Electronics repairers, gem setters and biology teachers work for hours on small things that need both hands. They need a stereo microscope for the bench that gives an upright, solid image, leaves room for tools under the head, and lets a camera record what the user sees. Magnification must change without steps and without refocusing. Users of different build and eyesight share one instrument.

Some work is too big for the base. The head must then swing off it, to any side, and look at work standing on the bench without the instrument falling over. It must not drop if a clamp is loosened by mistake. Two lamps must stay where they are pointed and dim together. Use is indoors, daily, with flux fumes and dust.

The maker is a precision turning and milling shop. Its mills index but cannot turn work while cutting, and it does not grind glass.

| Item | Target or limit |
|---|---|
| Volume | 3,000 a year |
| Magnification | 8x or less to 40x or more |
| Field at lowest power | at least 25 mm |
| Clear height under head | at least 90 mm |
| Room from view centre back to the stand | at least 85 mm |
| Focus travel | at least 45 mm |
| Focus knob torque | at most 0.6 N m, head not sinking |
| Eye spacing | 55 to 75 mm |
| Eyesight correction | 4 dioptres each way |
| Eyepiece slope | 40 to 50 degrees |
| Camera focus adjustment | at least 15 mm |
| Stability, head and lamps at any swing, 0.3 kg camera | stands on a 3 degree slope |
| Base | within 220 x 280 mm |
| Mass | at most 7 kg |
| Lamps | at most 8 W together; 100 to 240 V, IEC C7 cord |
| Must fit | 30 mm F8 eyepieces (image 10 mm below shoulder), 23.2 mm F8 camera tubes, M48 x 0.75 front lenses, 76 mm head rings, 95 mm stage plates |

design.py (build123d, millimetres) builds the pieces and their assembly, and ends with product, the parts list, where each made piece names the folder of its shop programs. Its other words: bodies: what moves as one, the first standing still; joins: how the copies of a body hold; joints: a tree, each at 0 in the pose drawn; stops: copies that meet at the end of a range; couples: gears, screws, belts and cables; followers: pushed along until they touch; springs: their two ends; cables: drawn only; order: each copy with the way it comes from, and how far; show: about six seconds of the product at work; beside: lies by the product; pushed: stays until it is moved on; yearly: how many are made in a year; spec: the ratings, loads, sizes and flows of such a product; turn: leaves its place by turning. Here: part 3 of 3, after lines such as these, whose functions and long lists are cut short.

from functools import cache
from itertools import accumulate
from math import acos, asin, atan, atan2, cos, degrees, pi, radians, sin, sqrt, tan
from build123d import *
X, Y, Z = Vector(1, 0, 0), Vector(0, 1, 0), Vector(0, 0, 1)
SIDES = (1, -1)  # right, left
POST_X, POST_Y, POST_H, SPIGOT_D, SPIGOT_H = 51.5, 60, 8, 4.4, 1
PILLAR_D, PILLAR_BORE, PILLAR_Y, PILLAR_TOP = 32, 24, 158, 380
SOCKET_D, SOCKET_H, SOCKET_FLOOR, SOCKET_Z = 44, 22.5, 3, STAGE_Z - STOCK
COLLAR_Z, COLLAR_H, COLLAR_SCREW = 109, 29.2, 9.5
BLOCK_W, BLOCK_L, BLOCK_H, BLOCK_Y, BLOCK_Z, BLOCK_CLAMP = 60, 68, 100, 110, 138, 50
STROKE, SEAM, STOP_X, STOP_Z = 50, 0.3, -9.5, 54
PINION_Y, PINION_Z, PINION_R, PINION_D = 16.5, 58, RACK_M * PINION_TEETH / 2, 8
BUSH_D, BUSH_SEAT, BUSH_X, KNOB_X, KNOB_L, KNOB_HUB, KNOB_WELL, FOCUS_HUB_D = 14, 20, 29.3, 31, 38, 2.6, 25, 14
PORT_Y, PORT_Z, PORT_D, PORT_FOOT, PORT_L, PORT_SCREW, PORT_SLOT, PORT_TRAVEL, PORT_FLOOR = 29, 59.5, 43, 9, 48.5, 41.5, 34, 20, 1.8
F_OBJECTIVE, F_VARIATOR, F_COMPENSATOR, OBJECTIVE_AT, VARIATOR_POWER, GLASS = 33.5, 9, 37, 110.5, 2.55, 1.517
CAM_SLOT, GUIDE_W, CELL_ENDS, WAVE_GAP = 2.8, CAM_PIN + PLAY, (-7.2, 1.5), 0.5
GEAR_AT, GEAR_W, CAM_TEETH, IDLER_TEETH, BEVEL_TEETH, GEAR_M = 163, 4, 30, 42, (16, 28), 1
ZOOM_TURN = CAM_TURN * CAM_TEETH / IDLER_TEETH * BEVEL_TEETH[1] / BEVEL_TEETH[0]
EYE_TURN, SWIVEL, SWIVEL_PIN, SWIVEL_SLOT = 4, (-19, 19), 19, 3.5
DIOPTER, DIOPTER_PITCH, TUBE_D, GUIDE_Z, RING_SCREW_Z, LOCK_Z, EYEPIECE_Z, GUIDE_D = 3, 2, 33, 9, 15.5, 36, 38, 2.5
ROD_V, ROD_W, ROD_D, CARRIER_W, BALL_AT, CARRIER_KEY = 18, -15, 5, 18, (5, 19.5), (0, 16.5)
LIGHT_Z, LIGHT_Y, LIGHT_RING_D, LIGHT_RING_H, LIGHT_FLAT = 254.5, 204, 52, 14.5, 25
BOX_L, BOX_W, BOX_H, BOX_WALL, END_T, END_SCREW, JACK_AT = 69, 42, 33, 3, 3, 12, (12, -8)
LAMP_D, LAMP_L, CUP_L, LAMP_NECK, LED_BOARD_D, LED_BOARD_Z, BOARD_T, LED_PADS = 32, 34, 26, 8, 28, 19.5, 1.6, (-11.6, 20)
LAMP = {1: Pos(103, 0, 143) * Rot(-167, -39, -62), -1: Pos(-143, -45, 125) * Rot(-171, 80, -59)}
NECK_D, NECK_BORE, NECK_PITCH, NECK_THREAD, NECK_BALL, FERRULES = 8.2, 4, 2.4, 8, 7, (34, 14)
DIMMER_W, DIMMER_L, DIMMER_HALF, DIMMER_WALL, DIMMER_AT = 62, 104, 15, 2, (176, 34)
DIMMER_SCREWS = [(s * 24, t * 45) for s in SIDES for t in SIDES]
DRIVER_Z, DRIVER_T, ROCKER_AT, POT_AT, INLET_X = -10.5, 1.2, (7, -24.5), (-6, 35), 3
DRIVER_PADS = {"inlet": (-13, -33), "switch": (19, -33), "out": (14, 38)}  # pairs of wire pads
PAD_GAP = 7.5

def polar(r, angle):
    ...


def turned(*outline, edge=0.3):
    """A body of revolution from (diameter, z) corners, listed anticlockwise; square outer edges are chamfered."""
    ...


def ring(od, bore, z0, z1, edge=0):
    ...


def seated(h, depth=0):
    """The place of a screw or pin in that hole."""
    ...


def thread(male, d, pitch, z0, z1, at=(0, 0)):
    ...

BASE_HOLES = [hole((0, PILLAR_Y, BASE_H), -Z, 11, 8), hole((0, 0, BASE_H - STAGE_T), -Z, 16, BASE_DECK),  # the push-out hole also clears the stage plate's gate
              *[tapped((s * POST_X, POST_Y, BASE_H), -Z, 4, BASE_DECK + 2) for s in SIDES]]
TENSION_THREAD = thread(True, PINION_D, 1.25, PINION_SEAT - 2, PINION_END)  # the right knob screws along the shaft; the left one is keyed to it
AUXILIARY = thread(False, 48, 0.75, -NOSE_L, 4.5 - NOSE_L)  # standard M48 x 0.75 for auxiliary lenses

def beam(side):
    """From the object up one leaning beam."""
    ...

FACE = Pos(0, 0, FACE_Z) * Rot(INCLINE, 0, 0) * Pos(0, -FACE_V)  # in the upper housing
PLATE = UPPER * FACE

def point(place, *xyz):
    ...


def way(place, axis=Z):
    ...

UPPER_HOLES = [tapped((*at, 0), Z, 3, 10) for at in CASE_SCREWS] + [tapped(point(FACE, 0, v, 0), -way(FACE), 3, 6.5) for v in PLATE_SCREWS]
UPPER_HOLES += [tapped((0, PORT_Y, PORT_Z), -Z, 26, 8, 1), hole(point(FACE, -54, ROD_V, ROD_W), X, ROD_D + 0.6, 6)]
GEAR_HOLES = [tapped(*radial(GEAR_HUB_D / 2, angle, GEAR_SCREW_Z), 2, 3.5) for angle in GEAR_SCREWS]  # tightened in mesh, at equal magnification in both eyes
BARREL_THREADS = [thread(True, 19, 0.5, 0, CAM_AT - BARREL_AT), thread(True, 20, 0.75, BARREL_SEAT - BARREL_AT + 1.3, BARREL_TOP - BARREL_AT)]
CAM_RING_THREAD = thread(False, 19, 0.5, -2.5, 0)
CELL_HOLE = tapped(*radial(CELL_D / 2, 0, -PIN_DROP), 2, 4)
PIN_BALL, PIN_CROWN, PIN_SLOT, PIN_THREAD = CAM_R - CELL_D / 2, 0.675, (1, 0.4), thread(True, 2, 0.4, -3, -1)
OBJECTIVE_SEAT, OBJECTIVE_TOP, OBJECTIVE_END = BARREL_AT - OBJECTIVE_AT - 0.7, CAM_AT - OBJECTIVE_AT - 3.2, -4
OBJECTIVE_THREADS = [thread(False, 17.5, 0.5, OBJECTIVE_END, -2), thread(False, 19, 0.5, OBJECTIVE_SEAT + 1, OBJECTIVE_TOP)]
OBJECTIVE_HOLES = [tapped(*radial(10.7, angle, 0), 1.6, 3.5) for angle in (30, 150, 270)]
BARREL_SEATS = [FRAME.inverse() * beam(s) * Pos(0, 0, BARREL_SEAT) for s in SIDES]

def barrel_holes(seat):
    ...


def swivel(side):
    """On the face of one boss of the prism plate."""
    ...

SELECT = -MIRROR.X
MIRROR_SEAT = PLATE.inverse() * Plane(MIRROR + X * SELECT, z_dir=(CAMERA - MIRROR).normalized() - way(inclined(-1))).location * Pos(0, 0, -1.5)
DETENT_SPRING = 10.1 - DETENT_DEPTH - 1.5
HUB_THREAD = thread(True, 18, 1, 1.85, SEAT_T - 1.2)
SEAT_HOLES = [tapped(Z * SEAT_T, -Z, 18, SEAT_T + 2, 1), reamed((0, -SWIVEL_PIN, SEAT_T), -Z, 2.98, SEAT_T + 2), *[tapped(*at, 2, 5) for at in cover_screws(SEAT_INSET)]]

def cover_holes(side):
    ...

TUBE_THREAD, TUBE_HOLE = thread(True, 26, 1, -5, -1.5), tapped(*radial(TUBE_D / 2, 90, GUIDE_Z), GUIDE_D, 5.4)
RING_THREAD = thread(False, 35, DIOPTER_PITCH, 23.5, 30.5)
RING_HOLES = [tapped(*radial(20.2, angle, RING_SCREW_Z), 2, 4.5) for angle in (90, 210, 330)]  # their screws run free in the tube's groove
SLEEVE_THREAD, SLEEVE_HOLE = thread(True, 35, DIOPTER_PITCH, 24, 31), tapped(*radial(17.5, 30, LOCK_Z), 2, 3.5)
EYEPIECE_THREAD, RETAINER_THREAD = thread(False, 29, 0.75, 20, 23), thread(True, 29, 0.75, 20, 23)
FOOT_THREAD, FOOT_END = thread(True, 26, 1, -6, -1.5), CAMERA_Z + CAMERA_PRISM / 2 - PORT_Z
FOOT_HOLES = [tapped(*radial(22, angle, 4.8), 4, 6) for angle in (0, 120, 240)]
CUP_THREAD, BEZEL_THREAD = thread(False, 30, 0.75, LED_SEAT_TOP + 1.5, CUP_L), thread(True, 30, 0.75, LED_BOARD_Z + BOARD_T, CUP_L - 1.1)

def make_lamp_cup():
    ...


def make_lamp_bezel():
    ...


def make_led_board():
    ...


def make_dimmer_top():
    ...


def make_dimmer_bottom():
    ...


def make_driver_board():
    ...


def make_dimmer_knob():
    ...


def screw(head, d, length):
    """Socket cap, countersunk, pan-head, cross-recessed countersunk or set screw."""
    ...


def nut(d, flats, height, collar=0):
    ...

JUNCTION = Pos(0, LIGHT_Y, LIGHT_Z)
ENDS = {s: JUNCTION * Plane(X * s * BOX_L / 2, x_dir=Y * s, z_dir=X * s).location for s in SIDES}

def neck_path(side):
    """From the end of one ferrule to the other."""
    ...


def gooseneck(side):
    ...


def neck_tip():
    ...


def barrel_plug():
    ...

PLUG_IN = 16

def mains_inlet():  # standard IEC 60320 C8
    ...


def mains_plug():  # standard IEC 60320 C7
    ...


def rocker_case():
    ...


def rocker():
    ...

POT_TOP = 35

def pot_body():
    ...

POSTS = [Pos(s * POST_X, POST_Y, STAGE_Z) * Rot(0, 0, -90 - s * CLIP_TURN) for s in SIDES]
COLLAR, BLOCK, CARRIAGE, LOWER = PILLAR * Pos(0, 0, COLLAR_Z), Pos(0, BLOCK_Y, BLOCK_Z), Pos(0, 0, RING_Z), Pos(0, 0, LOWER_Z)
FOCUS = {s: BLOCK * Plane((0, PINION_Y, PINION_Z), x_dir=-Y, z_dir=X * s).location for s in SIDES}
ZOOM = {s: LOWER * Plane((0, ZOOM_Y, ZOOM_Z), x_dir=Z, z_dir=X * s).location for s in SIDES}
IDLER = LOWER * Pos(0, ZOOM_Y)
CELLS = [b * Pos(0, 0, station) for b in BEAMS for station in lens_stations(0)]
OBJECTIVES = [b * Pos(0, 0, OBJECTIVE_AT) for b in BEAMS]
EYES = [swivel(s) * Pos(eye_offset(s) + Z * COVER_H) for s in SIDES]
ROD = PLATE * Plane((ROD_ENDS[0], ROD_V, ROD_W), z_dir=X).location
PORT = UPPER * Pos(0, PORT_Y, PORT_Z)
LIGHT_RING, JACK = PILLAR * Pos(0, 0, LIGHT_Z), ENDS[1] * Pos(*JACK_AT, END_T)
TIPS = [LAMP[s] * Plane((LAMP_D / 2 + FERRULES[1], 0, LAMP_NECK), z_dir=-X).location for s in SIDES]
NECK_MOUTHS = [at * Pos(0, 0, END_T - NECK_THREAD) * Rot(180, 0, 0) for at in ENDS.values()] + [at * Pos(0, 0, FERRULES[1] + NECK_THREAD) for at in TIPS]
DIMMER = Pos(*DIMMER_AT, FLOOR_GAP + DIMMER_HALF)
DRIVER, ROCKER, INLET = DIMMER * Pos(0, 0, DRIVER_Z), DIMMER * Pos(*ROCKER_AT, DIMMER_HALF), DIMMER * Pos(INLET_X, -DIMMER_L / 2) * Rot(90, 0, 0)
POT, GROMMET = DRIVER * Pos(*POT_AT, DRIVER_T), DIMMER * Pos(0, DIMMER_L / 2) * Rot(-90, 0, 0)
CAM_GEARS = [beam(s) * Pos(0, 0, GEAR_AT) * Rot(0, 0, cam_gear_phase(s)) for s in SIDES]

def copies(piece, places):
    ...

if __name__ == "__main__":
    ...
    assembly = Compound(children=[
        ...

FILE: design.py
        JACK * turned((0, -13), (6.5, -13), (6.5, -8), (8, -8), (8, 0), (10, 0), (10, 2), (5.5, 2), (5.5, -7), (0, -7), edge=0),  # Supply socket-1
        JACK * Pos(0, 0, -END_T - 2) * nut(8, 10, 2),  # Socket nut-1
        JACK * barrel_plug(),  # Supply plug-1
        gooseneck(1),  # Right gooseneck-1
        gooseneck(-1),  # Left gooseneck-1
        *copies(neck_tip(), TIPS),  # Gooseneck tip
        *copies(turned((2, -4), (4.15, -4), (4.15, 0), (6, 0), (6, 1), (2, 1), edge=0), NECK_MOUTHS),  # Wire bush
        *copies(nut(8, 13, 4), [at * Pos(0, 0, -4) for at in ENDS.values()]),  # Gooseneck nut
        *copies(make_lamp_cup(), LAMP.values()),  # Lamp cup

        *copies(make_led_board(), [at * Pos(0, 0, LED_BOARD_Z) for at in LAMP.values()]),  # LED board
        *copies(make_lamp_bezel(), LAMP.values()),  # Lamp bezel
        *copies(ring(27.9, 0, LAMP_L - 3, LAMP_L - 1.5), LAMP.values()),  # Lamp window
        DIMMER * make_dimmer_bottom(),  # Dimmer bottom-1
        DIMMER * make_dimmer_top(),  # Dimmer top-1

        DRIVER * make_driver_board(),  # Driver board-1

        *copies(screw("pan", 2.9, 13), [DRIVER * Pos(*at, -1.8) * Rot(180, 0, 0) for at in DIMMER_SCREWS]),  # Dimmer screw
        *copies(turned((0, -2), (8.4, -2), (10, 0), (0, 0), edge=0), [DIMMER * Pos(*at, -DIMMER_HALF) for at in DIMMER_SCREWS]),  # Dimmer foot
        POT * pot_body(),  # Potentiometer-1
        POT * ring(6, 0, 2, POT_TOP, 0.3),  # Potentiometer shaft-1
        POT * Pos(0, 0, POT_TOP - 10) * make_dimmer_knob(),  # Dimmer knob-1
        ROCKER * rocker_case(),  # Switch-1
        ROCKER * rocker(),  # Switch rocker-1
        INLET * mains_inlet(),  # Mains inlet-1
        INLET * mains_plug(),  # Mains plug-1
        GROMMET * turned((3, -3.5), (9, -3.5), (9, -2.1), (6, -2.1), (6, 0), (9, 0), (5, 9), (3, 9), edge=0),  # Lead grommet-1
    ])


# ---------------------------------------------------------------- product
CAST, BAR, BRASS, STEEL = "aluminium A380", "aluminium 6061-T6", "brass C360", "free-cutting steel 11SMnPb30"
WHITE, BLACK, PLASTIC = "#dfe2df paint", "black anodised", "black plastic"
MADE = {
    ("cast iron", WHITE): ["Base"],
    (CAST, WHITE): ["Focus block", "Carriage", "Lower housing", "Upper housing", "Right prism cover", "Left prism cover"],
    (CAST, "black paint"): ["Prism plate"],
    (BAR, BLACK): ["Socket", "Safety collar", "Nose", "Zoom frame", "Barrel", "Cam ring", "Objective cell", "Mirror carrier", "Swivel seat", "Eyepiece tube", "Diopter ring",
                   "Eyepiece barrel", "Lens spacer", "Lens retainer", "Port foot", "Port tube", "Light ring", "Right end plate", "Left end plate", "Lamp cup", "Lamp bezel"],
    (BAR, "aluminium"): ["Camera tube"],
    ("aluminium 6063-T6", BLACK): ["Junction block"],
    (BRASS, "brass"): ["Pinion bush", "Rack", "Central gear", "Cam sleeve", "Lens cell", "Objective ring", "Swivel hub", "Focus hub", "Zoom hub"],
    (BRASS, "blackened brass"): ["Diopter sleeve"],
    (BRASS, "nickel"): ["Clip post", "Dovetail"],
    (STEEL, "nickel"): ["Clip screw"],
    (STEEL, "blackened steel"): ["Pinion shaft", "Zoom shaft", "Gear stud", "Cam gear"],
    ("steel C45", "chrome"): ["Pillar"],
    ("stainless steel 304", "stainless steel"): ["Selector rod", "Detent spring", "Zoom spring"],
    ("stainless steel 303", "stainless steel"): ["Cam pin"],
    ("phosphor bronze", "bronze"): ["Gib"],
    ("stainless spring steel 301", "stainless steel"): ["Stage clip"],
    ("ABS", PLASTIC): ["Focus knob", "Zoom knob", "Port cap", "Dimmer knob"],
    ("TPE", "black rubber"): ["Knob cap"],
    ("ABS", "#77726f plastic"): ["Stage plate"],
    ("ABS V0", PLASTIC): ["Dimmer top", "Dimmer bottom"],
    ("acetal (POM)", "white plastic"): ["Bevel wheel", "Bevel pinion"],
    ("rubber EPDM", "black rubber"): ["Eye rim"],
    ("FR4", "white"): ["LED board"],
    ("FR4", "green"): ["Driver board"],
}
STANDARD = {
    "Pillar washer": "ISO7089 M10", "Pillar bolt": "ISO4762 M10x30", "Thrust washer": "ISO7089 M8",
    "Tension nut": "ISO7040 M8", "Hub washer": "ISO7089 M5", "Hub screw": "ISO4762 M5x8", "Slide screw": "ISO10642 M3x12", "Gib screw": "ISO4026 M3x5",
    "Stop bolt": "ISO4762 M4x16", "Nose screw": "ISO4762 M3x8", "Gear clip": "DIN6799 4", "Shaft pin": "ISO4026 M2x12", "Shaft stop pin": "ISO4026 M3x12",
    "Shaft washer": "ISO7089 M6", "Shaft clip": "DIN6799 4",
    "Knob screw": "ISO4026 M3x3", "Frame screw": "ISO4762 M3x14", "Gear screw": "ISO4026 M2x2.5", "Centring screw": "ISO4026 M1.6x2.5",
    "Housing screw": "ISO4762 M3x12", "Plate screw": "ISO7045 M3x8", "Carrier screw": "ISO4026 M3x5", "Carrier pin": "ISO2338 2x6", "Detent ball": "BALL 3",
    "Swivel pin": "ISO2338 3x10", "Guide screw": "ISO4026 M2.5x5", "Diopter screw": "ISO4026 M2x3", "Eyepiece screw": "ISO4026 M2x2.5", "Port screw": "ISO4026 M4x4",
    "Light clamp screw": "ISO4026 M5x12", "Junction screw": "ISO4762 M3x8", "End screw": "ISO10642 M2.5x8", "Gooseneck nut": "ISO4035 M8x1",
    "Dimmer screw": "TAPPING 2.9x13", "Dimmer foot": "FOOT 10x2",
}
UNITS = {  # name: what is bought, material, finish
    "Foot": ("push-in rubber foot 18 x 3", "rubber", "black rubber"),
    "Pillar cap": ("push-in tube plug for a 24 mm bore", "PA6", PLASTIC),
    "Nose ring": ("clear filter in an M48 x 0.75 ring, coated glass 42 x 2", "aluminium", BLACK),
    "Nose glass": ("clear filter in an M48 x 0.75 ring, coated glass 42 x 2", "glass", "clear"),
    "Star knob": ("star knob 40 with steel stud M6 x 20", "PA6", PLASTIC),
    "Ring screw": ("knurled thumb screw M4 x 8", "steel", "blackened steel"),
    "Port lock screw": ("knurled thumb screw M4 x 10", "steel", "blackened steel"),
    "Selector knob": ("push-pull knob 10, tapped M5", "aluminium", BLACK),
    "Housing dowel": ("ISO 13337 spring pin 5 x 5", "spring steel", "blackened steel"),
    "Pillar lock washer": ("DIN 127 B spring lock washer M10", "spring steel", "zinc steel"),
    "Hub key": ("DIN 6885 A parallel key 2 x 2 x 8", "steel", "steel"),
    "Cover screw": ("ISO 7046 countersunk screw M2 x 6", "steel", "nickel"),
    "Tension washer": ("wave spring washer 8.4 x 16, 140 N as fitted", "spring steel", "steel"),
    "Clip washer": ("wave spring washer 4.6 x 8, 40 N as fitted", "stainless steel", "stainless steel"),
    "Wire bush": ("rubber cable bush for a 4 mm hole, gripping 2 mm", "rubber", "black rubber"),
    "Zoom washer": ("wave spring washer 6.4 x 12, 30 N as fitted", "spring steel", "steel"),
    "Cam washer": ("wave spring washer 20.3 x 23, 10 N as fitted", "spring steel", "steel"),
    "Swivel wave washer": ("wave spring washer 20.3 x 25, 40 N as fitted", "spring steel", "steel"),
    "Objective lens": (f"achromat 16, f {F_OBJECTIVE}", "glass", "clear"),
    "Variator lens": (f"achromat 12, f -{F_VARIATOR}", "glass", "clear"),
    "Compensator lens": (f"achromat 12, f {F_COMPENSATOR}", "glass", "clear"),
    "Eye lens": ("cemented doublet lens 27, f 33", "glass", "clear"),
    "Field lens": ("convex lens 27, f 70", "glass", "clear"),
    "Inclining prism": ("half-penta prism 12 x 26, 45 degrees", "glass", "clear"),
    "Right erecting prism": ("Porro II prism 18, right hand", "glass", "clear"),
    "Left erecting prism": ("Porro II prism 18, left hand", "glass", "clear"),
    "Camera prism": ("right-angle prism 14", "glass", "clear"),
    "Camera lens": ("concave lens 18, f -400", "glass", "clear"),
    "Camera mirror": ("front-surface mirror 14 x 1.5", "glass", "chrome"),
    "Lamp window": ("glass disc 28 x 1.5", "glass", "clear"),
    **dict.fromkeys(("Right gooseneck", "Left gooseneck", "Gooseneck tip"), ("gooseneck 8 x 375 with M8 x 1 ferrules", "steel", "chrome")),
    "Supply socket": ("DC panel socket 5.5 x 2.1, M8, 12 V 2 A", "brass", "nickel"),
    "Socket nut": ("panel nut M8 x 1, 10 across flats", "brass", "nickel"),
    "Supply plug": ("angled DC plug 5.5 x 2.1, 12 V 2 A", "PVC", PLASTIC),
    "Potentiometer": ("9 mm potentiometer 100k, knurled shaft 6 x 35", "PBT-GF30", "green plastic"),
    "Potentiometer shaft": ("9 mm potentiometer 100k, knurled shaft 6 x 35", "PBT-GF30", PLASTIC),
    "Switch": ("snap-in rocker switch 250 V 3 A", "PA6", PLASTIC),
    "Switch rocker": ("snap-in rocker switch 250 V 3 A", "PA6", PLASTIC),
    "Mains inlet": ("IEC C8 inlet 250 V 2.5 A", "PA6", PLASTIC),
    "Mains plug": ("IEC C7 cord connector 250 V 2.5 A", "PVC", PLASTIC),
    "Lead grommet": ("strain relief, moulded onto the 3 mm lead", "rubber", "black rubber"),
}


def taps(holes):
    return [{"male": False, "d": h["tap"], "pitch": h["pitch"], "from": h["at"], "to": h["at"] + h["along"] * h["tap_depth"]} for h in holes if "tap" in h]


def ferrule_threads(side):
    return [{"male": True, "d": 8, "pitch": 1, "from": point(ENDS[side], 0, 0, END_T), "to": point(ENDS[side], 0, 0, END_T - NECK_THREAD)}]


THREADS = {
    "Base": taps(BASE_HOLES), "Clip post": [thread(True, 4, 0.7, -6, -1.5), thread(False, 3, 0.5, 2.5, POST_H + SPIGOT_H)], "Clip screw": [thread(True, 3, 0.5, -4.5, -1)],
    "Pillar": [thread(False, 10, 1.5, 0, 24)], "Pinion shaft": [TENSION_THREAD], "Cam pin": [PIN_THREAD], "Cam ring": [CAM_RING_THREAD],
    "Zoom frame": taps([h for seat in BARREL_SEATS for h in barrel_holes(seat)]), "Lens cell": taps([CELL_HOLE]),
    "Nose": [AUXILIARY], "Nose ring": [thread(True, 48, 0.75, 0, 3.5)], "Barrel": BARREL_THREADS, "Objective cell": OBJECTIVE_THREADS, "Objective ring": [thread(True, 17.5, 0.5, OBJECTIVE_END, -1.5)],
    "Upper housing": taps(UPPER_HOLES), "Port foot": [FOOT_THREAD], "Swivel hub": [HUB_THREAD], "Swivel seat": taps(SEAT_HOLES),
    "Right prism cover": taps(cover_holes(1)), "Left prism cover": taps(cover_holes(-1)), "Eyepiece tube": [TUBE_THREAD], "Diopter ring": [RING_THREAD],
    "Diopter sleeve": [SLEEVE_THREAD], "Eyepiece barrel": [EYEPIECE_THREAD], "Lens retainer": [RETAINER_THREAD], "Lamp cup": [CUP_THREAD], "Lamp bezel": [BEZEL_THREAD],
    "Selector rod": [thread(True, ROD_D, 0.8, 0, 6)], "Selector knob": [thread(False, ROD_D, 0.8, -1, 6)], "Star knob": [thread(True, 6, 1, -20, 0)],
    "Ring screw": [thread(True, 4, 0.7, -8, 0)], "Port lock screw": [thread(True, 4, 0.7, -10, 0)], "Cover screw": [thread(True, 2, 0.4, -6, -1)],
    "Supply socket": [thread(True, 8, 1, -8, 0)], "Socket nut": [thread(False, 8, 1, 0, 2)], "Right gooseneck": ferrule_threads(1), "Left gooseneck": ferrule_threads(-1),
    "Gooseneck tip": [thread(True, 8, 1, FERRULES[1], FERRULES[1] + NECK_THREAD)],
}
PIECES = {name: {"folder": name.lower().replace(" ", "_"), "material": material, "finish": finish} for (material, finish), names in MADE.items() for name in names}
PIECES |= {name: {"bought": size} for name, size in STANDARD.items()}
PIECES |= {name: dict(zip(("bought", "material", "finish"), unit)) for name, unit in UNITS.items()}
for name, threads in THREADS.items():
    PIECES[name]["threads"] = threads
PIECES["Stage clip"]["flexible"] = True
PIECES["End screw"]["finish"] = "blackened steel"
PIECES["Stop bolt"]["finish"] = PIECES["Port screw"]["finish"] = "nickel"
HANDS = ((1, 1, "right"), (2, -1, "left"))  # copy number, side, name


def named(names, *numbers):
    return [f"{name}-{n}" for name in names.split(", ") for n in numbers or (1,)]


def joint(name, kind, on, moves, place, span=None, axis=Z, **more):
    return {"name": name, "type": kind, "on": on, "moves": moves, "at": place.position, "axis": way(place, axis), **({"range": span} if span else {}), **more}


def stops(name, span, *pairs):
    return [{"joint": name, "at": at, "between": pair} for at, pair in zip(span, pairs * 2)]


def put(what, side, travel=60, **more):
    return {"put": what, "from": side, "travel": travel, **more}


def into(names, place, holes, travel=15):
    """One step for each screw or pin, along its hole."""
    return [put([name], way(place * seated(h)), travel) for name, h in zip(names, holes)]


def group(name, *steps):
    return {"group": name, "steps": [{"put": steps[0]}, *steps[1:]]}


def cable(d, finish, *points, on=("frame",)):
    """The last points lie on the bodies named in turn, all before them on the first."""
    points, bodies = [Vector(p) for p in points], on[:1] * (len(points) - len(on)) + on
    ways = [(b - a).normalized() for a, b in zip(points[:1] + points, points[1:] + points[-1:])]
    return {"d": d, "finish": finish, "through": [list(row) for row in zip(bodies, points, ways)]}


def barrel_steps(n, side, hand):
    up, out, cells = way(beam(side)), way(beam(side), X), (2 * n, 2 * n - 1)
    return [group(f"{hand} cam", named("Cam sleeve", n), put(named("Cam gear", n), up, 20)),
            group(f"{hand} compensator", named("Lens cell", cells[0]), put(named("Compensator lens", n), up, 10)),
            group(f"{hand} variator", named("Lens cell", cells[1]), put(named("Variator lens", n), up, 10)),
            group(f"{hand} objective", named("Objective cell", n), put(named("Objective lens", n), -up, 12), put(named("Objective ring", n), -up, 12),
                  *into(named("Centring screw", *range(3 * n - 2, 3 * n + 1)), OBJECTIVES[n - 1], OBJECTIVE_HOLES, 5)),
            group(f"{hand} barrel", named("Barrel", n), put(named("Cam washer", n), -up, 70), put([f"@{hand} cam"], -up, 70), put(named("Cam ring", n), -up, 12),
                  put([f"@{hand} compensator"], up, 20), put(named("Zoom spring", n), -up, 70), put([f"@{hand} variator"], -up, 40),
                  put(named("Cam pin", *cells), out, 12, aside={f"Cam gear-{n}": up * GEAR_W}),
                  *into(named("Gear screw", *cells[::-1]), CAM_GEARS[n - 1], GEAR_HOLES, 5), put([f"@{hand} objective"], -up, 12))]


def eyepiece_steps(n, side, hand):
    up, at = way(swivel(side)), EYES[n - 1]
    three = range(3 * n - 2, 3 * n + 1)
    return [group(f"{hand} seat", named("Swivel seat", n), put(named("Swivel pin", n), -up, 12)),
            group(f"{hand} cover", [f"{hand.title()} prism cover-1"], put(named("Eyepiece tube", n), up, 12), put(named("Diopter ring", n), up, 15),
                  *into(named("Diopter screw", *three), at, RING_HOLES, 8), put(named("Diopter sleeve", n), up, 35), *into(named("Guide screw", n), at, [TUBE_HOLE], 8)),
            group(f"{hand} eyepiece", named("Eyepiece barrel", n), *[put([copy], up, 28) for copy in named("Field lens, Lens spacer, Eye lens, Lens retainer", n)], put(named("Eye rim", n), up, 12))]


def swivel_steps(n, side, hand):
    up = way(swivel(side))
    return [put([f"@{hand} seat"], up, 12), put(named("Swivel wave washer", n), -up, 25), put(named("Swivel hub", n), -up, 30), put([f"{hand.title()} erecting prism-1"], up, 20),
            put([f"@{hand} cover"], up, 30), *into(named("Cover screw", 3 * n - 2, 3 * n - 1, 3 * n), swivel(side), cover_holes(side), 7)]


def lamp_steps(n, side, hand):
    front = way(LAMP[side])
    return [group(f"{hand} bezel", named("Lamp bezel", n), put(named("Lamp window", n), front, 8)),
            group(f"{hand} lamp", named("Lamp cup", n), put(named("LED board", n), front, 15), put([f"@{hand} bezel"], front, 15))]


def arm_steps(n, side, hand):
    socket = [put(["Supply socket-1"], X, 20), put(["Socket nut-1"], -X, 12)] * (side > 0)
    return [group(f"{hand} arm", [f"{hand.title()} end plate-1"], put([f"{hand.title()} gooseneck-1", f"Gooseneck tip-{n}"], X * side, 10), put(named("Gooseneck nut", n), -X * side, 8),
                  *[put(named("Wire bush", k), way(NECK_MOUTHS[k - 1]), 6) for k in (n, n + 2)], *socket, put([f"@{hand} lamp"], -way(LAMP[side], X), 10))]


def knob_steps(n, side, hand):
    """Each knob is moulded round its hub, not pushed onto it"""
    return [group(f"{hand} {kind.lower()} knob", named(f"{kind} hub", n), put(named(f"{kind} knob", n), X * side, 40)) for kind in ("Focus", "Zoom")]


def focus_steps(n, side, hand):
    on = lambda *names: [put([name], X * side, 45) for name in names]
    key, fixing = ([], "Tension nut") if side > 0 else ([put(["Hub key-1"], -Y, 4)], "Hub washer, Hub screw")
    return [*on(*named("Tension washer, Thrust washer", n)), *key, *on(f"@{hand} focus knob", *named(fixing), f"Knob cap-{n}")]


def both(steps):
    return [step for hand in HANDS for step in steps(*hand)]


def lamp_wires(n, side, hand):
    """From the socket, through both bushes and the gooseneck's bore, to the board."""
    def wire(pole):
        root = [point(NECK_MOUTHS[n - 1], 0, -pole * 0.5, z) for z in (6, 1, -4, -20)]
        neck = [neck_path(side) @ (k / 20) + Z * pole * 0.5 for k in range(20)]
        tip = [point(LAMP[side], x, pole * 0.5, LAMP_NECK) for x in (LAMP_D / 2 + FERRULES[1] - 1, LAMP_D / 2, 7, 3)]
        pad = [point(LAMP[side], -5, -pole * 2, LED_BOARD_Z - 3), point(LAMP[side], polar(LED_PADS[0], pole * LED_PADS[1]) + Z * LED_BOARD_Z)]
        return [point(JACK, 2 * pole, 0, -13), point(JUNCTION, 14, 5 + pole, -2), *root, *neck, *tip, *pad]

    return [cable(1, colour, *wire(pole), on=("light", *[f"{hand} lamp"] * 6)) for pole, colour in zip(SIDES, ("red plastic", PLASTIC))]


def driver_wires(pads, colours, end):
    x, y = DRIVER_PADS[pads]
    return [cable(1.4, colour, point(DRIVER, x + pole * PAD_GAP / 2, y, DRIVER_T), point(DRIVER, x + pole * PAD_GAP / 2, y, DRIVER_T + 3), *end(pole))
            for pole, colour in zip(SIDES, colours)]


DROP = SOCKET_Z + SOCKET_H - COLLAR_Z
GAP, LIFT = LIGHT_Z - LIGHT_RING_H / 2 - BLOCK_Z - BLOCK_H + 0.2, PILLAR_TOP - 2 - LIGHT_Z - LIGHT_RING_H / 2
ASIDE = 45  # the right lamp is turned aside for the light and the head to pass
TENSION = [-90, 60]
FOCUS_TURN, DIOPTER_TURN, FACE_WAY = degrees(STROKE / 2 / PINION_R), 360 * DIOPTER / DIOPTER_PITCH, way(FACE)

product = {
    "name": "Trinocular stereo zoom microscope with gooseneck lamps",
    "yearly": 3000,
    "pieces": PIECES,

    "bodies": {
        "frame": ["Base-1"],
        "collar": named("Safety collar, Star knob"),
        "block": ["Focus block-1", "Gib-1", "Star knob-2", *named("Pinion bush, Tension washer", 1, 2), *named("Gib screw", 1, 2, 3, 4, 5)],
        "pinion": named("Pinion shaft, Hub key, Hub washer, Hub screw") + named("Thrust washer, Focus hub, Focus knob, Knob cap", 2),
        "tension knob": named("Focus hub, Focus knob, Tension nut, Knob cap, Thrust washer"),
        "carriage": named("Carriage, Dovetail, Rack, Stop bolt, Ring screw") + named("Slide screw", *range(1, 7)),
        "head": named("Nose, Nose ring, Nose glass, Lower housing, Upper housing, Gear stud, Gear clip, Zoom washer, Zoom frame, Prism plate, Port foot, Camera prism, Camera lens, Port tube")
        + named("Frame screw, Barrel, Cam washer, Cam ring, Objective cell, Objective lens, Objective ring, Inclining prism, Housing dowel, Plate screw, Swivel wave washer", 1, 2)
        + named("Nose screw, Port screw", 1, 2, 3) + named("Housing screw", 1, 2, 3, 4) + named("Centring screw", *range(1, 7)),
        "zoom shaft": named("Zoom shaft, Bevel pinion, Shaft pin, Shaft stop pin") + named("Shaft washer, Shaft clip, Zoom hub, Zoom knob", 1, 2) + named("Knob screw", 1, 2, 3, 4),
        "central gear": named("Central gear, Bevel wheel"),
        "selector": named("Mirror carrier, Camera mirror, Selector rod, Selector knob, Carrier screw, Carrier pin, Detent spring"),
        "detent": ["Detent ball-1"],
        "camera tube": named("Camera tube, Port lock screw"),
        "port cap": ["Port cap-1"],
        "light": named("Light ring, Light clamp screw, Junction block, Right end plate, Left end plate, Right gooseneck, Left gooseneck, Supply socket, Socket nut, Supply plug")
        + named("Junction screw, Gooseneck nut, Wire bush", 1, 2) + named("End screw", 1, 2, 3, 4),
        "dimmer knob": named("Potentiometer shaft, Dimmer knob"),
        "rocker": ["Switch rocker-1"],
        **{f"{hand} {body}": parts for n, side, hand in HANDS for body, parts in {
            "clip": named("Stage clip", n),
            "lamp": named("Gooseneck tip, Lamp cup, LED board, Lamp bezel, Lamp window", n) + named("Wire bush", n + 2),
            "cam": named("Cam sleeve, Cam gear", n) + named("Gear screw", 2 * n - 1, 2 * n),
            "variator": named("Lens cell, Cam pin", 2 * n - 1) + named("Variator lens, Zoom spring", n),
            "compensator": named("Lens cell, Cam pin", 2 * n) + named("Compensator lens", n),
            "swivel": named("Swivel hub, Swivel seat, Swivel pin, Eyepiece tube, Guide screw", n) + named(f"{hand.title()} erecting prism, {hand.title()} prism cover") + named("Cover screw", 3 * n - 2, 3 * n - 1, 3 * n),
            "diopter ring": named("Diopter ring", n) + named("Diopter screw", 3 * n - 2, 3 * n - 1, 3 * n),
            "eyepiece": named("Diopter sleeve, Eyepiece screw, Eyepiece barrel, Eye lens, Lens spacer, Field lens, Lens retainer, Eye rim", n)}.items()},
    },
    "joins": [
        *[[f"{a}-{n}", f"{b}-1", how] for a, b, how, count in (
            ("Foot", "Base", "press", 4), ("Pillar cap", "Pillar", "press", 1), ("Pinion bush", "Focus block", "press", 2), ("Gear stud", "Lower housing", "press", 1), ("Bevel wheel", "Central gear", "press", 1),
            ("Housing dowel", "Lower housing", "press", 2), ("Carrier pin", "Mirror carrier", "press", 1), ("Inclining prism", "Zoom frame", "glue", 2),
            ("Camera mirror", "Mirror carrier", "glue", 1), ("Camera prism", "Port foot", "glue", 1), ("Camera lens", "Port foot", "glue", 1),
            ("Dimmer foot", "Dimmer bottom", "glue", 4),
            ("Potentiometer", "Driver board", "solder", 1), ("Dimmer knob", "Potentiometer shaft", "press", 1), ("Switch", "Dimmer top", "snap", 1),
            ("Stage plate", "Base", "rests", 1)) for n in range(1, count + 1)],
        [*named("Mains plug, Mains inlet"), "press"], [*named("Supply plug, Supply socket"), "press"],  # plugs are held by their sprung contacts and pull out
        *[[f"{a}-{n}", f"{b}-{n}", how] for n in (1, 2) for a, b, how in (
            ("Focus knob", "Focus hub", "overmould"), ("Zoom knob", "Zoom hub", "overmould"), ("Knob cap", "Focus knob", "press"),
            ("Swivel pin", "Swivel seat", "press"), ("Eye rim", "Eyepiece barrel", "press"), ("Lamp window", "Lamp bezel", "glue"))],
        # threads that a hand could work loose take thread locker, named glue here
        *[[f"{a}-{n}", b, "glue"] for n, side, hand in HANDS for a, b in (
            ("Objective cell", f"Barrel-{n}"), ("Guide screw", f"Eyepiece tube-{n}"), ("Swivel hub", f"Swivel seat-{n}"), ("Eyepiece tube", f"{hand.title()} prism cover-1"),
            ("Clip post", "Base-1"), ("Lamp cup", f"Gooseneck tip-{n}"), ("Barrel", "Zoom frame-1"), ("Cam ring", f"Barrel-{n}"))],
        *[[f"Cam pin-{n}", f"Lens cell-{n}", "glue"] for n in range(1, 5)], *[[f"Gear screw-{n}", f"Cam gear-{(n + 1) // 2}", "glue"] for n in range(1, 5)],
        *[[f"Centring screw-{n}", f"Objective cell-{(n + 2) // 3}", "glue"] for n in range(1, 7)], *[[f"Gib screw-{n}", "Focus block-1", "glue"] for n in range(1, 6)],
        *[[f"Diopter screw-{n}", f"Diopter ring-{(n + 2) // 3}", "glue"] for n in range(1, 7)], *[[f"Knob screw-{n}", f"Zoom hub-{(n + 1) // 2}", "glue"] for n in range(1, 5)],
        [*named("Nose glass, Nose ring"), "glue"], [*named("Selector knob, Selector rod"), "glue"], [*named("Port foot, Upper housing"), "glue"], *[[pin, "Zoom shaft-1", "glue"] for pin in named("Shaft pin, Shaft stop pin")],
        *[join for n, side, hand in HANDS for join in ([f"Variator lens-{n}", f"Lens cell-{2 * n - 1}", "glue"], [f"Compensator lens-{n}", f"Lens cell-{2 * n}", "glue"],
                                                       [f"{hand.title()} erecting prism-1", f"Swivel seat-{n}", "glue"],
                                                       [f"Wire bush-{n}", f"{hand.title()} gooseneck-1", "press"], [f"Wire bush-{n + 2}", f"Gooseneck tip-{n}", "press"])],
    ],
    "joints": [
        # loosened, the collar, the block and the light also swing round the pillar, and the block and collar lift off it
        joint("collar", "slide", "frame", "collar", COLLAR, [DROP, 0], holds_by=["Star knob-1", "Pillar-1"]),
        joint("height", "slide", "frame", "block", COLLAR, [DROP, GAP + LIFT], after={"collar": DROP, "light": LIFT, "right lamp.turn": ASIDE}, holds_by=["Star knob-2", "Pillar-1"]),
        joint("light", "slide", "frame", "light", LIGHT_RING, [-GAP, LIFT + 20], after={"right lamp.turn": ASIDE}, comes_out=True, holds_by=["Light clamp screw-1", "Pillar-1"]),
        joint("focus", "hinge", "block", "pinion", FOCUS[1], [-FOCUS_TURN, FOCUS_TURN], holds_by=["Tension washer-1", "Thrust washer-1"]),
        # the right knob, twisted against the left, squeezes the wave washers; its nut's nylon ring bears 0.6 N m, of which focusing asks 0.4
        joint("tension", "screw", "pinion", "tension knob", FOCUS[1], TENSION, -Z, pitch=TENSION_THREAD["pitch"], holds_by=named("Tension nut, Pinion shaft")),
        joint("carriage", "slide", "block", "carriage", BLOCK, [-STROKE / 2, STROKE / 2]),
        joint("head", "hinge", "carriage", "head", CARRIAGE, holds_by=["Ring screw-1", "Nose-1"]),  # loosened, it also lifts out
        joint("zoom", "hinge", "head", "zoom shaft", ZOOM[1], [-ZOOM_TURN / 2, ZOOM_TURN / 2], holds_by=["Zoom washer-1", "Shaft washer-2"]),
        joint("central gear", "hinge", "head", "central gear", IDLER),
        joint("selector", "slide", "head", "selector", ROD, [0, SELECT], -Z, holds_by=["Detent ball-1", "Prism plate-1"]),
        joint("detent", "slide", "selector", "detent", PLATE * Pos(*BALL_AT), [-1, 0]),
        joint("camera tube", "slide", "head", "camera tube", PORT, [-PORT_TRAVEL, 0], holds_by=["Port lock screw-1", "Port tube-1"]),
        joint("port cap", "slide", "camera tube", "port cap", PORT, [0, 15], loose=True),
        joint("dimmer", "hinge", "frame", "dimmer knob", POT, [-140, 140], -Z),
        joint("switch", "hinge", "frame", "rocker", ROCKER, [0, 20], X),
        *[j for n, side, hand in HANDS for j in (
            joint(f"{hand} clip", "hinge", "frame", f"{hand} clip", POSTS[n - 1], holds_by=named("Clip washer, Stage clip", n)),
            # a gooseneck bends any way, all along, and stays by its own friction
            joint(f"{hand} lamp", "ball", "light", f"{hand} lamp", TIPS[n - 1], {"tilt": [-30, 30], "lean": [-30, 30], "turn": [-45, 45]},
                  holds_by=[f"{hand.title()} gooseneck-1", f"Gooseneck tip-{n}"]),
            joint(f"{hand} cam", "hinge", "head", f"{hand} cam", beam(side)),
            joint(f"{hand} variator", "slide", "head", f"{hand} variator", CELLS[2 * n - 2], [-14.2, 5.7]),
            joint(f"{hand} compensator", "slide", "head", f"{hand} compensator", CELLS[2 * n - 1], [-9.5, 0.3]),
            joint(f"{hand} eye spacing", "hinge", "head", f"{hand} swivel", swivel(side), SWIVEL, -Z * side, holds_by=named("Swivel wave washer, Swivel hub", n)),
            joint(f"{hand} diopter", "hinge", f"{hand} swivel", f"{hand} diopter ring", EYES[n - 1], [-DIOPTER_TURN, DIOPTER_TURN]),
            # with its set screw loosened, the eyepiece also pulls out of its sleeve
            joint(f"{hand} eyepiece", "slide", f"{hand} swivel", f"{hand} eyepiece", EYES[n - 1], [-DIOPTER, DIOPTER]))],
    ],
    "stops": [
        *stops("collar", [DROP, 0], named("Safety collar, Socket"), named("Safety collar, Focus block")),
        *stops("height", [DROP, GAP + LIFT], named("Focus block, Safety collar"), named("Focus block, Light ring")),
        *stops("light", [-GAP], named("Light ring, Focus block")),
        *stops("carriage", [-STROKE / 2, STROKE / 2], named("Stop bolt, Focus block")),
        *stops("zoom", [-ZOOM_TURN / 2, ZOOM_TURN / 2], named("Shaft stop pin, Lower housing")),
        *stops("selector", [0, SELECT], named("Mirror carrier, Prism plate")),
        *stops("camera tube", [-PORT_TRAVEL, 0], named("Camera tube, Port foot"), named("Port lock screw, Port tube")),
        *[stop for n, side, hand in HANDS for stop in stops(f"{hand} eye spacing", SWIVEL, [f"Swivel pin-{n}", "Prism plate-1"])
          + stops(f"{hand} eyepiece", [-DIOPTER, DIOPTER], named("Guide screw, Diopter sleeve", n))],
    ],
    "couples": [
        {"follows": "carriage", "drive": "focus", "ratio": -radians(PINION_R), "between": named("Rack, Pinion shaft")},
        {"follows": "central gear", "drive": "zoom", "ratio": BEVEL_TEETH[0] / BEVEL_TEETH[1], "between": named("Bevel wheel, Bevel pinion")},
        *[c for n, side, hand in HANDS for c in (
            {"follows": f"{hand} cam", "drive": "central gear", "ratio": -IDLER_TEETH / CAM_TEETH, "between": [f"Cam gear-{n}", "Central gear-1"]},
            {"follows": f"{hand} eyepiece", "drive": f"{hand} diopter", "ratio": -DIOPTER_PITCH / 360, "between": named("Diopter sleeve, Diopter ring", n)})],
    ],
    "followers": [
        *[{"joint": f"{hand} {cell}", "between": [f"Cam pin-{2 * n - k}", f"Cam sleeve-{n}"], "pushed": True} for n, side, hand in HANDS for k, cell in ((1, "variator"), (0, "compensator"))],
        {"joint": "detent", "between": named("Detent ball, Prism plate"), "toward": 1},
    ],
    "springs": [
        {"copy": "Detent spring-1", "from": ["selector", point(PLATE, *BALL_AT, -10.1)], "to": ["detent", point(PLATE, *BALL_AT, DETENT_SPRING - 10.1)]},
        {"copy": "Tension washer-1", "from": ["block", point(FOCUS[1], 0, 0, BUSH_X + 2)], "to": ["tension knob", point(FOCUS[1], 0, 0, BUSH_X + 2.7)]},
        *[{"copy": f"Zoom spring-{n}", "from": [f"{hand} variator", point(CELLS[2 * n - 2], 0, 0, CELL_ENDS[1])], "to": [f"{hand} compensator", point(CELLS[2 * n - 1], 0, 0, CELL_ENDS[0])]}
          for n, side, hand in HANDS],
    ],
    "cables": [
        cable(5, "black rubber", point(INLET, 0, 0, 35), point(INLET, 1.5, -3, 55), point(INLET, 5, -12, 95), point(INLET, 9, -14.5, 130)),
        cable(3, "black rubber", point(GROMMET, 0, 0, -3.5), point(GROMMET, 0, 0, 9), (184, 112, 14), (186, 132, 9), (160, 186, 4), (118, 213, 2), (40, 221, 2), (-25, 223, 4), (-45, 231, 45),
              (-52, 232, 120), (-42, 230, 178), (-5, 228, 201), (52, 220, 222), point(JACK, 0, -9, 28), on=("frame", *["light"] * 3)),
        *both(lamp_wires),
        *driver_wires("inlet", ("brown plastic", "blue plastic"), lambda pole: [point(INLET, pole * 4.3, 0, -PLUG_IN - 3.8)]),
        *driver_wires("switch", ("brown plastic",) * 2, lambda pole: [point(ROCKER, 2.4, -pole * 3.5, -15)]),
        *driver_wires("out", ("red plastic", PLASTIC), lambda pole: [point(GROMMET, pole * 0.7, 0, -7), point(GROMMET, pole * 0.7, 0, -3.5)]),
    ],
    "order": [
        *both(knob_steps),
        *both(barrel_steps),
        group("zoom", ["Zoom frame-1"], *[put([f"@{hand} barrel"], -way(beam(side)), 15) for n, side, hand in HANDS], put(named("Inclining prism", 1, 2), Z, 20)),
        group("central gear", ["Central gear-1"], put(["Bevel wheel-1"], Z, 10)),
        *both(eyepiece_steps),
        group("carrier", ["Mirror carrier-1"], put(["Camera mirror-1"], way(PLATE * MIRROR_SEAT), 20), put(["Carrier pin-1"], FACE_WAY, 8),
              put(["Detent spring-1"], FACE_WAY, 15), put(["Detent ball-1"], FACE_WAY, 8)),
        group("prisms", ["Prism plate-1"], *both(swivel_steps), put(["@carrier"], -FACE_WAY, 30)),
        group("camera tube", ["Port tube-1"], put(["Camera tube-1"], -Z, 85), put(["Port lock screw-1"], X, 15)),
        group("upper", ["Upper housing-1"], put(["Port foot-1"], Z, 35), put(["Camera prism-1"], -Z, 45), put(["Camera lens-1"], Z, 40), put(["@prisms"], FACE_WAY, 40), put(named("Plate screw", 1, 2), FACE_WAY, 120),
              put(["Selector rod-1"], -X, 100), put(["Carrier screw-1"], -FACE_WAY, 8), put(["Selector knob-1"], -X, 12), put(["@camera tube"], Z, 15), *into(named("Port screw", 1, 2, 3), PORT, FOOT_HOLES, 6)),
        group("head", ["Lower housing-1"], put(["Nose-1"], -Z, 15), put(named("Nose screw", 1, 2, 3), Z, 45), put(["Gear stud-1"], Z, 40), put(["@central gear"], Z, 35),
              {"put": ["Gear clip-1"], "path": [(-6, 0, 0), (0, 0, 30)]}, {"put": ["@zoom"], "path": [(0, -2.5, 0), (0, 0, 95)]}, put(named("Frame screw", 1, 2), Z, 30),
              put(["Bevel pinion-1"], Z, 30), put(["Zoom shaft-1"], X, 140), put(named("Shaft pin, Shaft stop pin"), Z, 30),
              put(["Zoom washer-1"], -X, 35),
              *[step for n, side, hand in HANDS for step in (put(named("Shaft washer", n), X * side, 35), put(named("Shaft clip", n), -Z, 8), put([f"@{hand} zoom knob"], X * side, 35))],
              put(named("Knob screw", 1, 3), Z, 15), put(named("Knob screw", 2, 4), -Z, 15), put(named("Housing dowel", 1, 2), Z, 8), put(["@upper"], Z, 30), put(named("Housing screw", 1, 2, 3, 4), -Z, 45),
              *[step for n, side, hand in HANDS for step in (put([f"@{hand} eyepiece"], way(swivel(side)), 20), *into(named("Eyepiece screw", n), EYES[n - 1], [SLEEVE_HOLE], 5))],
              put(named("Nose ring, Nose glass"), -Z, 15)),
        group("slide", ["Dovetail-1"], put(["Rack-1"], Y, 10), put(named("Slide screw", 5, 6), -Y, 15)),
        group("carriage", ["Carriage-1"], put(["@slide"], Y, 15), put(named("Slide screw", 1, 2, 3, 4), Y, 15)),
        group("mount", ["Focus block-1"], put(["@carriage"], Z, 105), put(["Gib-1"], Z, 105), put(named("Gib screw", 1, 2, 3, 4, 5), -X, 8),
              put(["Stop bolt-1"], -Y, 25), put(["Pinion bush-2"], -X, 15), put(["Pinion shaft-1"], X, 100), put(["Pinion bush-1"], X, 50),
              *both(focus_steps)),
        *both(lamp_steps),
        *both(arm_steps),
        group("light", ["Junction block-1"], put(["Light ring-1"], -Y, 10), put(named("Junction screw", 1, 2), Y, 50),
              *[step for n, side, hand in HANDS for step in (put([f"@{hand} arm"], X * side, 14), put(named("End screw", 2 * n - 1, 2 * n), X * side, 12))]),
        group("potentiometer", named("Potentiometer, Potentiometer shaft")),
        group("driver", ["Driver board-1"], put(["@potentiometer"], Z, 10)),
        group("lid", ["Dimmer top-1"], put(named("Switch, Switch rocker"), Z, 22)),
        group("dimmer", ["Dimmer bottom-1"], put(["@driver"], Z, 20), put(named("Mains inlet, Lead grommet"), Z, 20), put(["@lid"], Z, 45), put(named("Dimmer screw", 1, 2, 3, 4), -Z, 20),
              put(named("Dimmer foot", 1, 2, 3, 4), -Z, 5), put(["Dimmer knob-1"], Z, 15), put(["Mains plug-1"], -Y, 15)),
        {"put": ["Base-1"]}, put(named("Foot", 1, 2, 3, 4), -Z, 15), put(["Socket-1"], Z, 10), put(["Pillar-1"], Z, 30), put(["Pillar washer-1"], -Z, 25),
        put(["Pillar lock washer-1"], -Z, 25), put(["Pillar bolt-1"], -Z, 55), put(["Stage plate-1"], Z, 10), *[put(named(name, 1, 2), Z, 12) for name in ("Clip post", "Stage clip", "Clip washer", "Clip screw")],
        put(["Safety collar-1"], Z, 280), put(["Star knob-1"], Y, 15), put(["@mount"], Z, 250), put(["Star knob-2"], Y, 20),
        put(["@light"], Z, 145), put(["Light clamp screw-1"], -Y, 15), put(["Pillar cap-1"], Z, 12), put(["@head"], Z, 60), put(["Ring screw-1"], X, 12), put(["Port cap-1"], Z, 12), put(["@dimmer"], Z, 40), put(["Supply plug-1"], X, 12),
    ],
    "show": [
        {"move": {"switch": 20}, "seconds": 0.3}, {"light": True, "move": {"dimmer": 130, "left lamp.turn": -32}, "seconds": 0.7},
        {"move": {"collar": -50, "height": -50, "light": -GAP}, "seconds": 1}, {"move": {"focus": 200}, "seconds": 1}, {"move": {"focus": degrees(13 / PINION_R)}, "seconds": 0.5},
        {"move": {"right eye spacing": SWIVEL[0], "left eye spacing": SWIVEL[0], "left diopter": 180}, "seconds": 0.8},
        {"move": {"zoom": -ZOOM_TURN / 2}, "seconds": 0.6}, {"move": {"zoom": ZOOM_TURN / 2}, "seconds": 1.1}, {"move": {"selector": SELECT}, "seconds": 0.5},
    ],
    "beside": ["Dimmer bottom-1"],
    "spec": {"volts": 230, "watts": 8, "mates": [["Nose-1", "M48x0.75"]], "work": [{"drive": "focus", "by": "hand", "out": "carriage", "travel": STROKE, "newtons": 25}]},
}
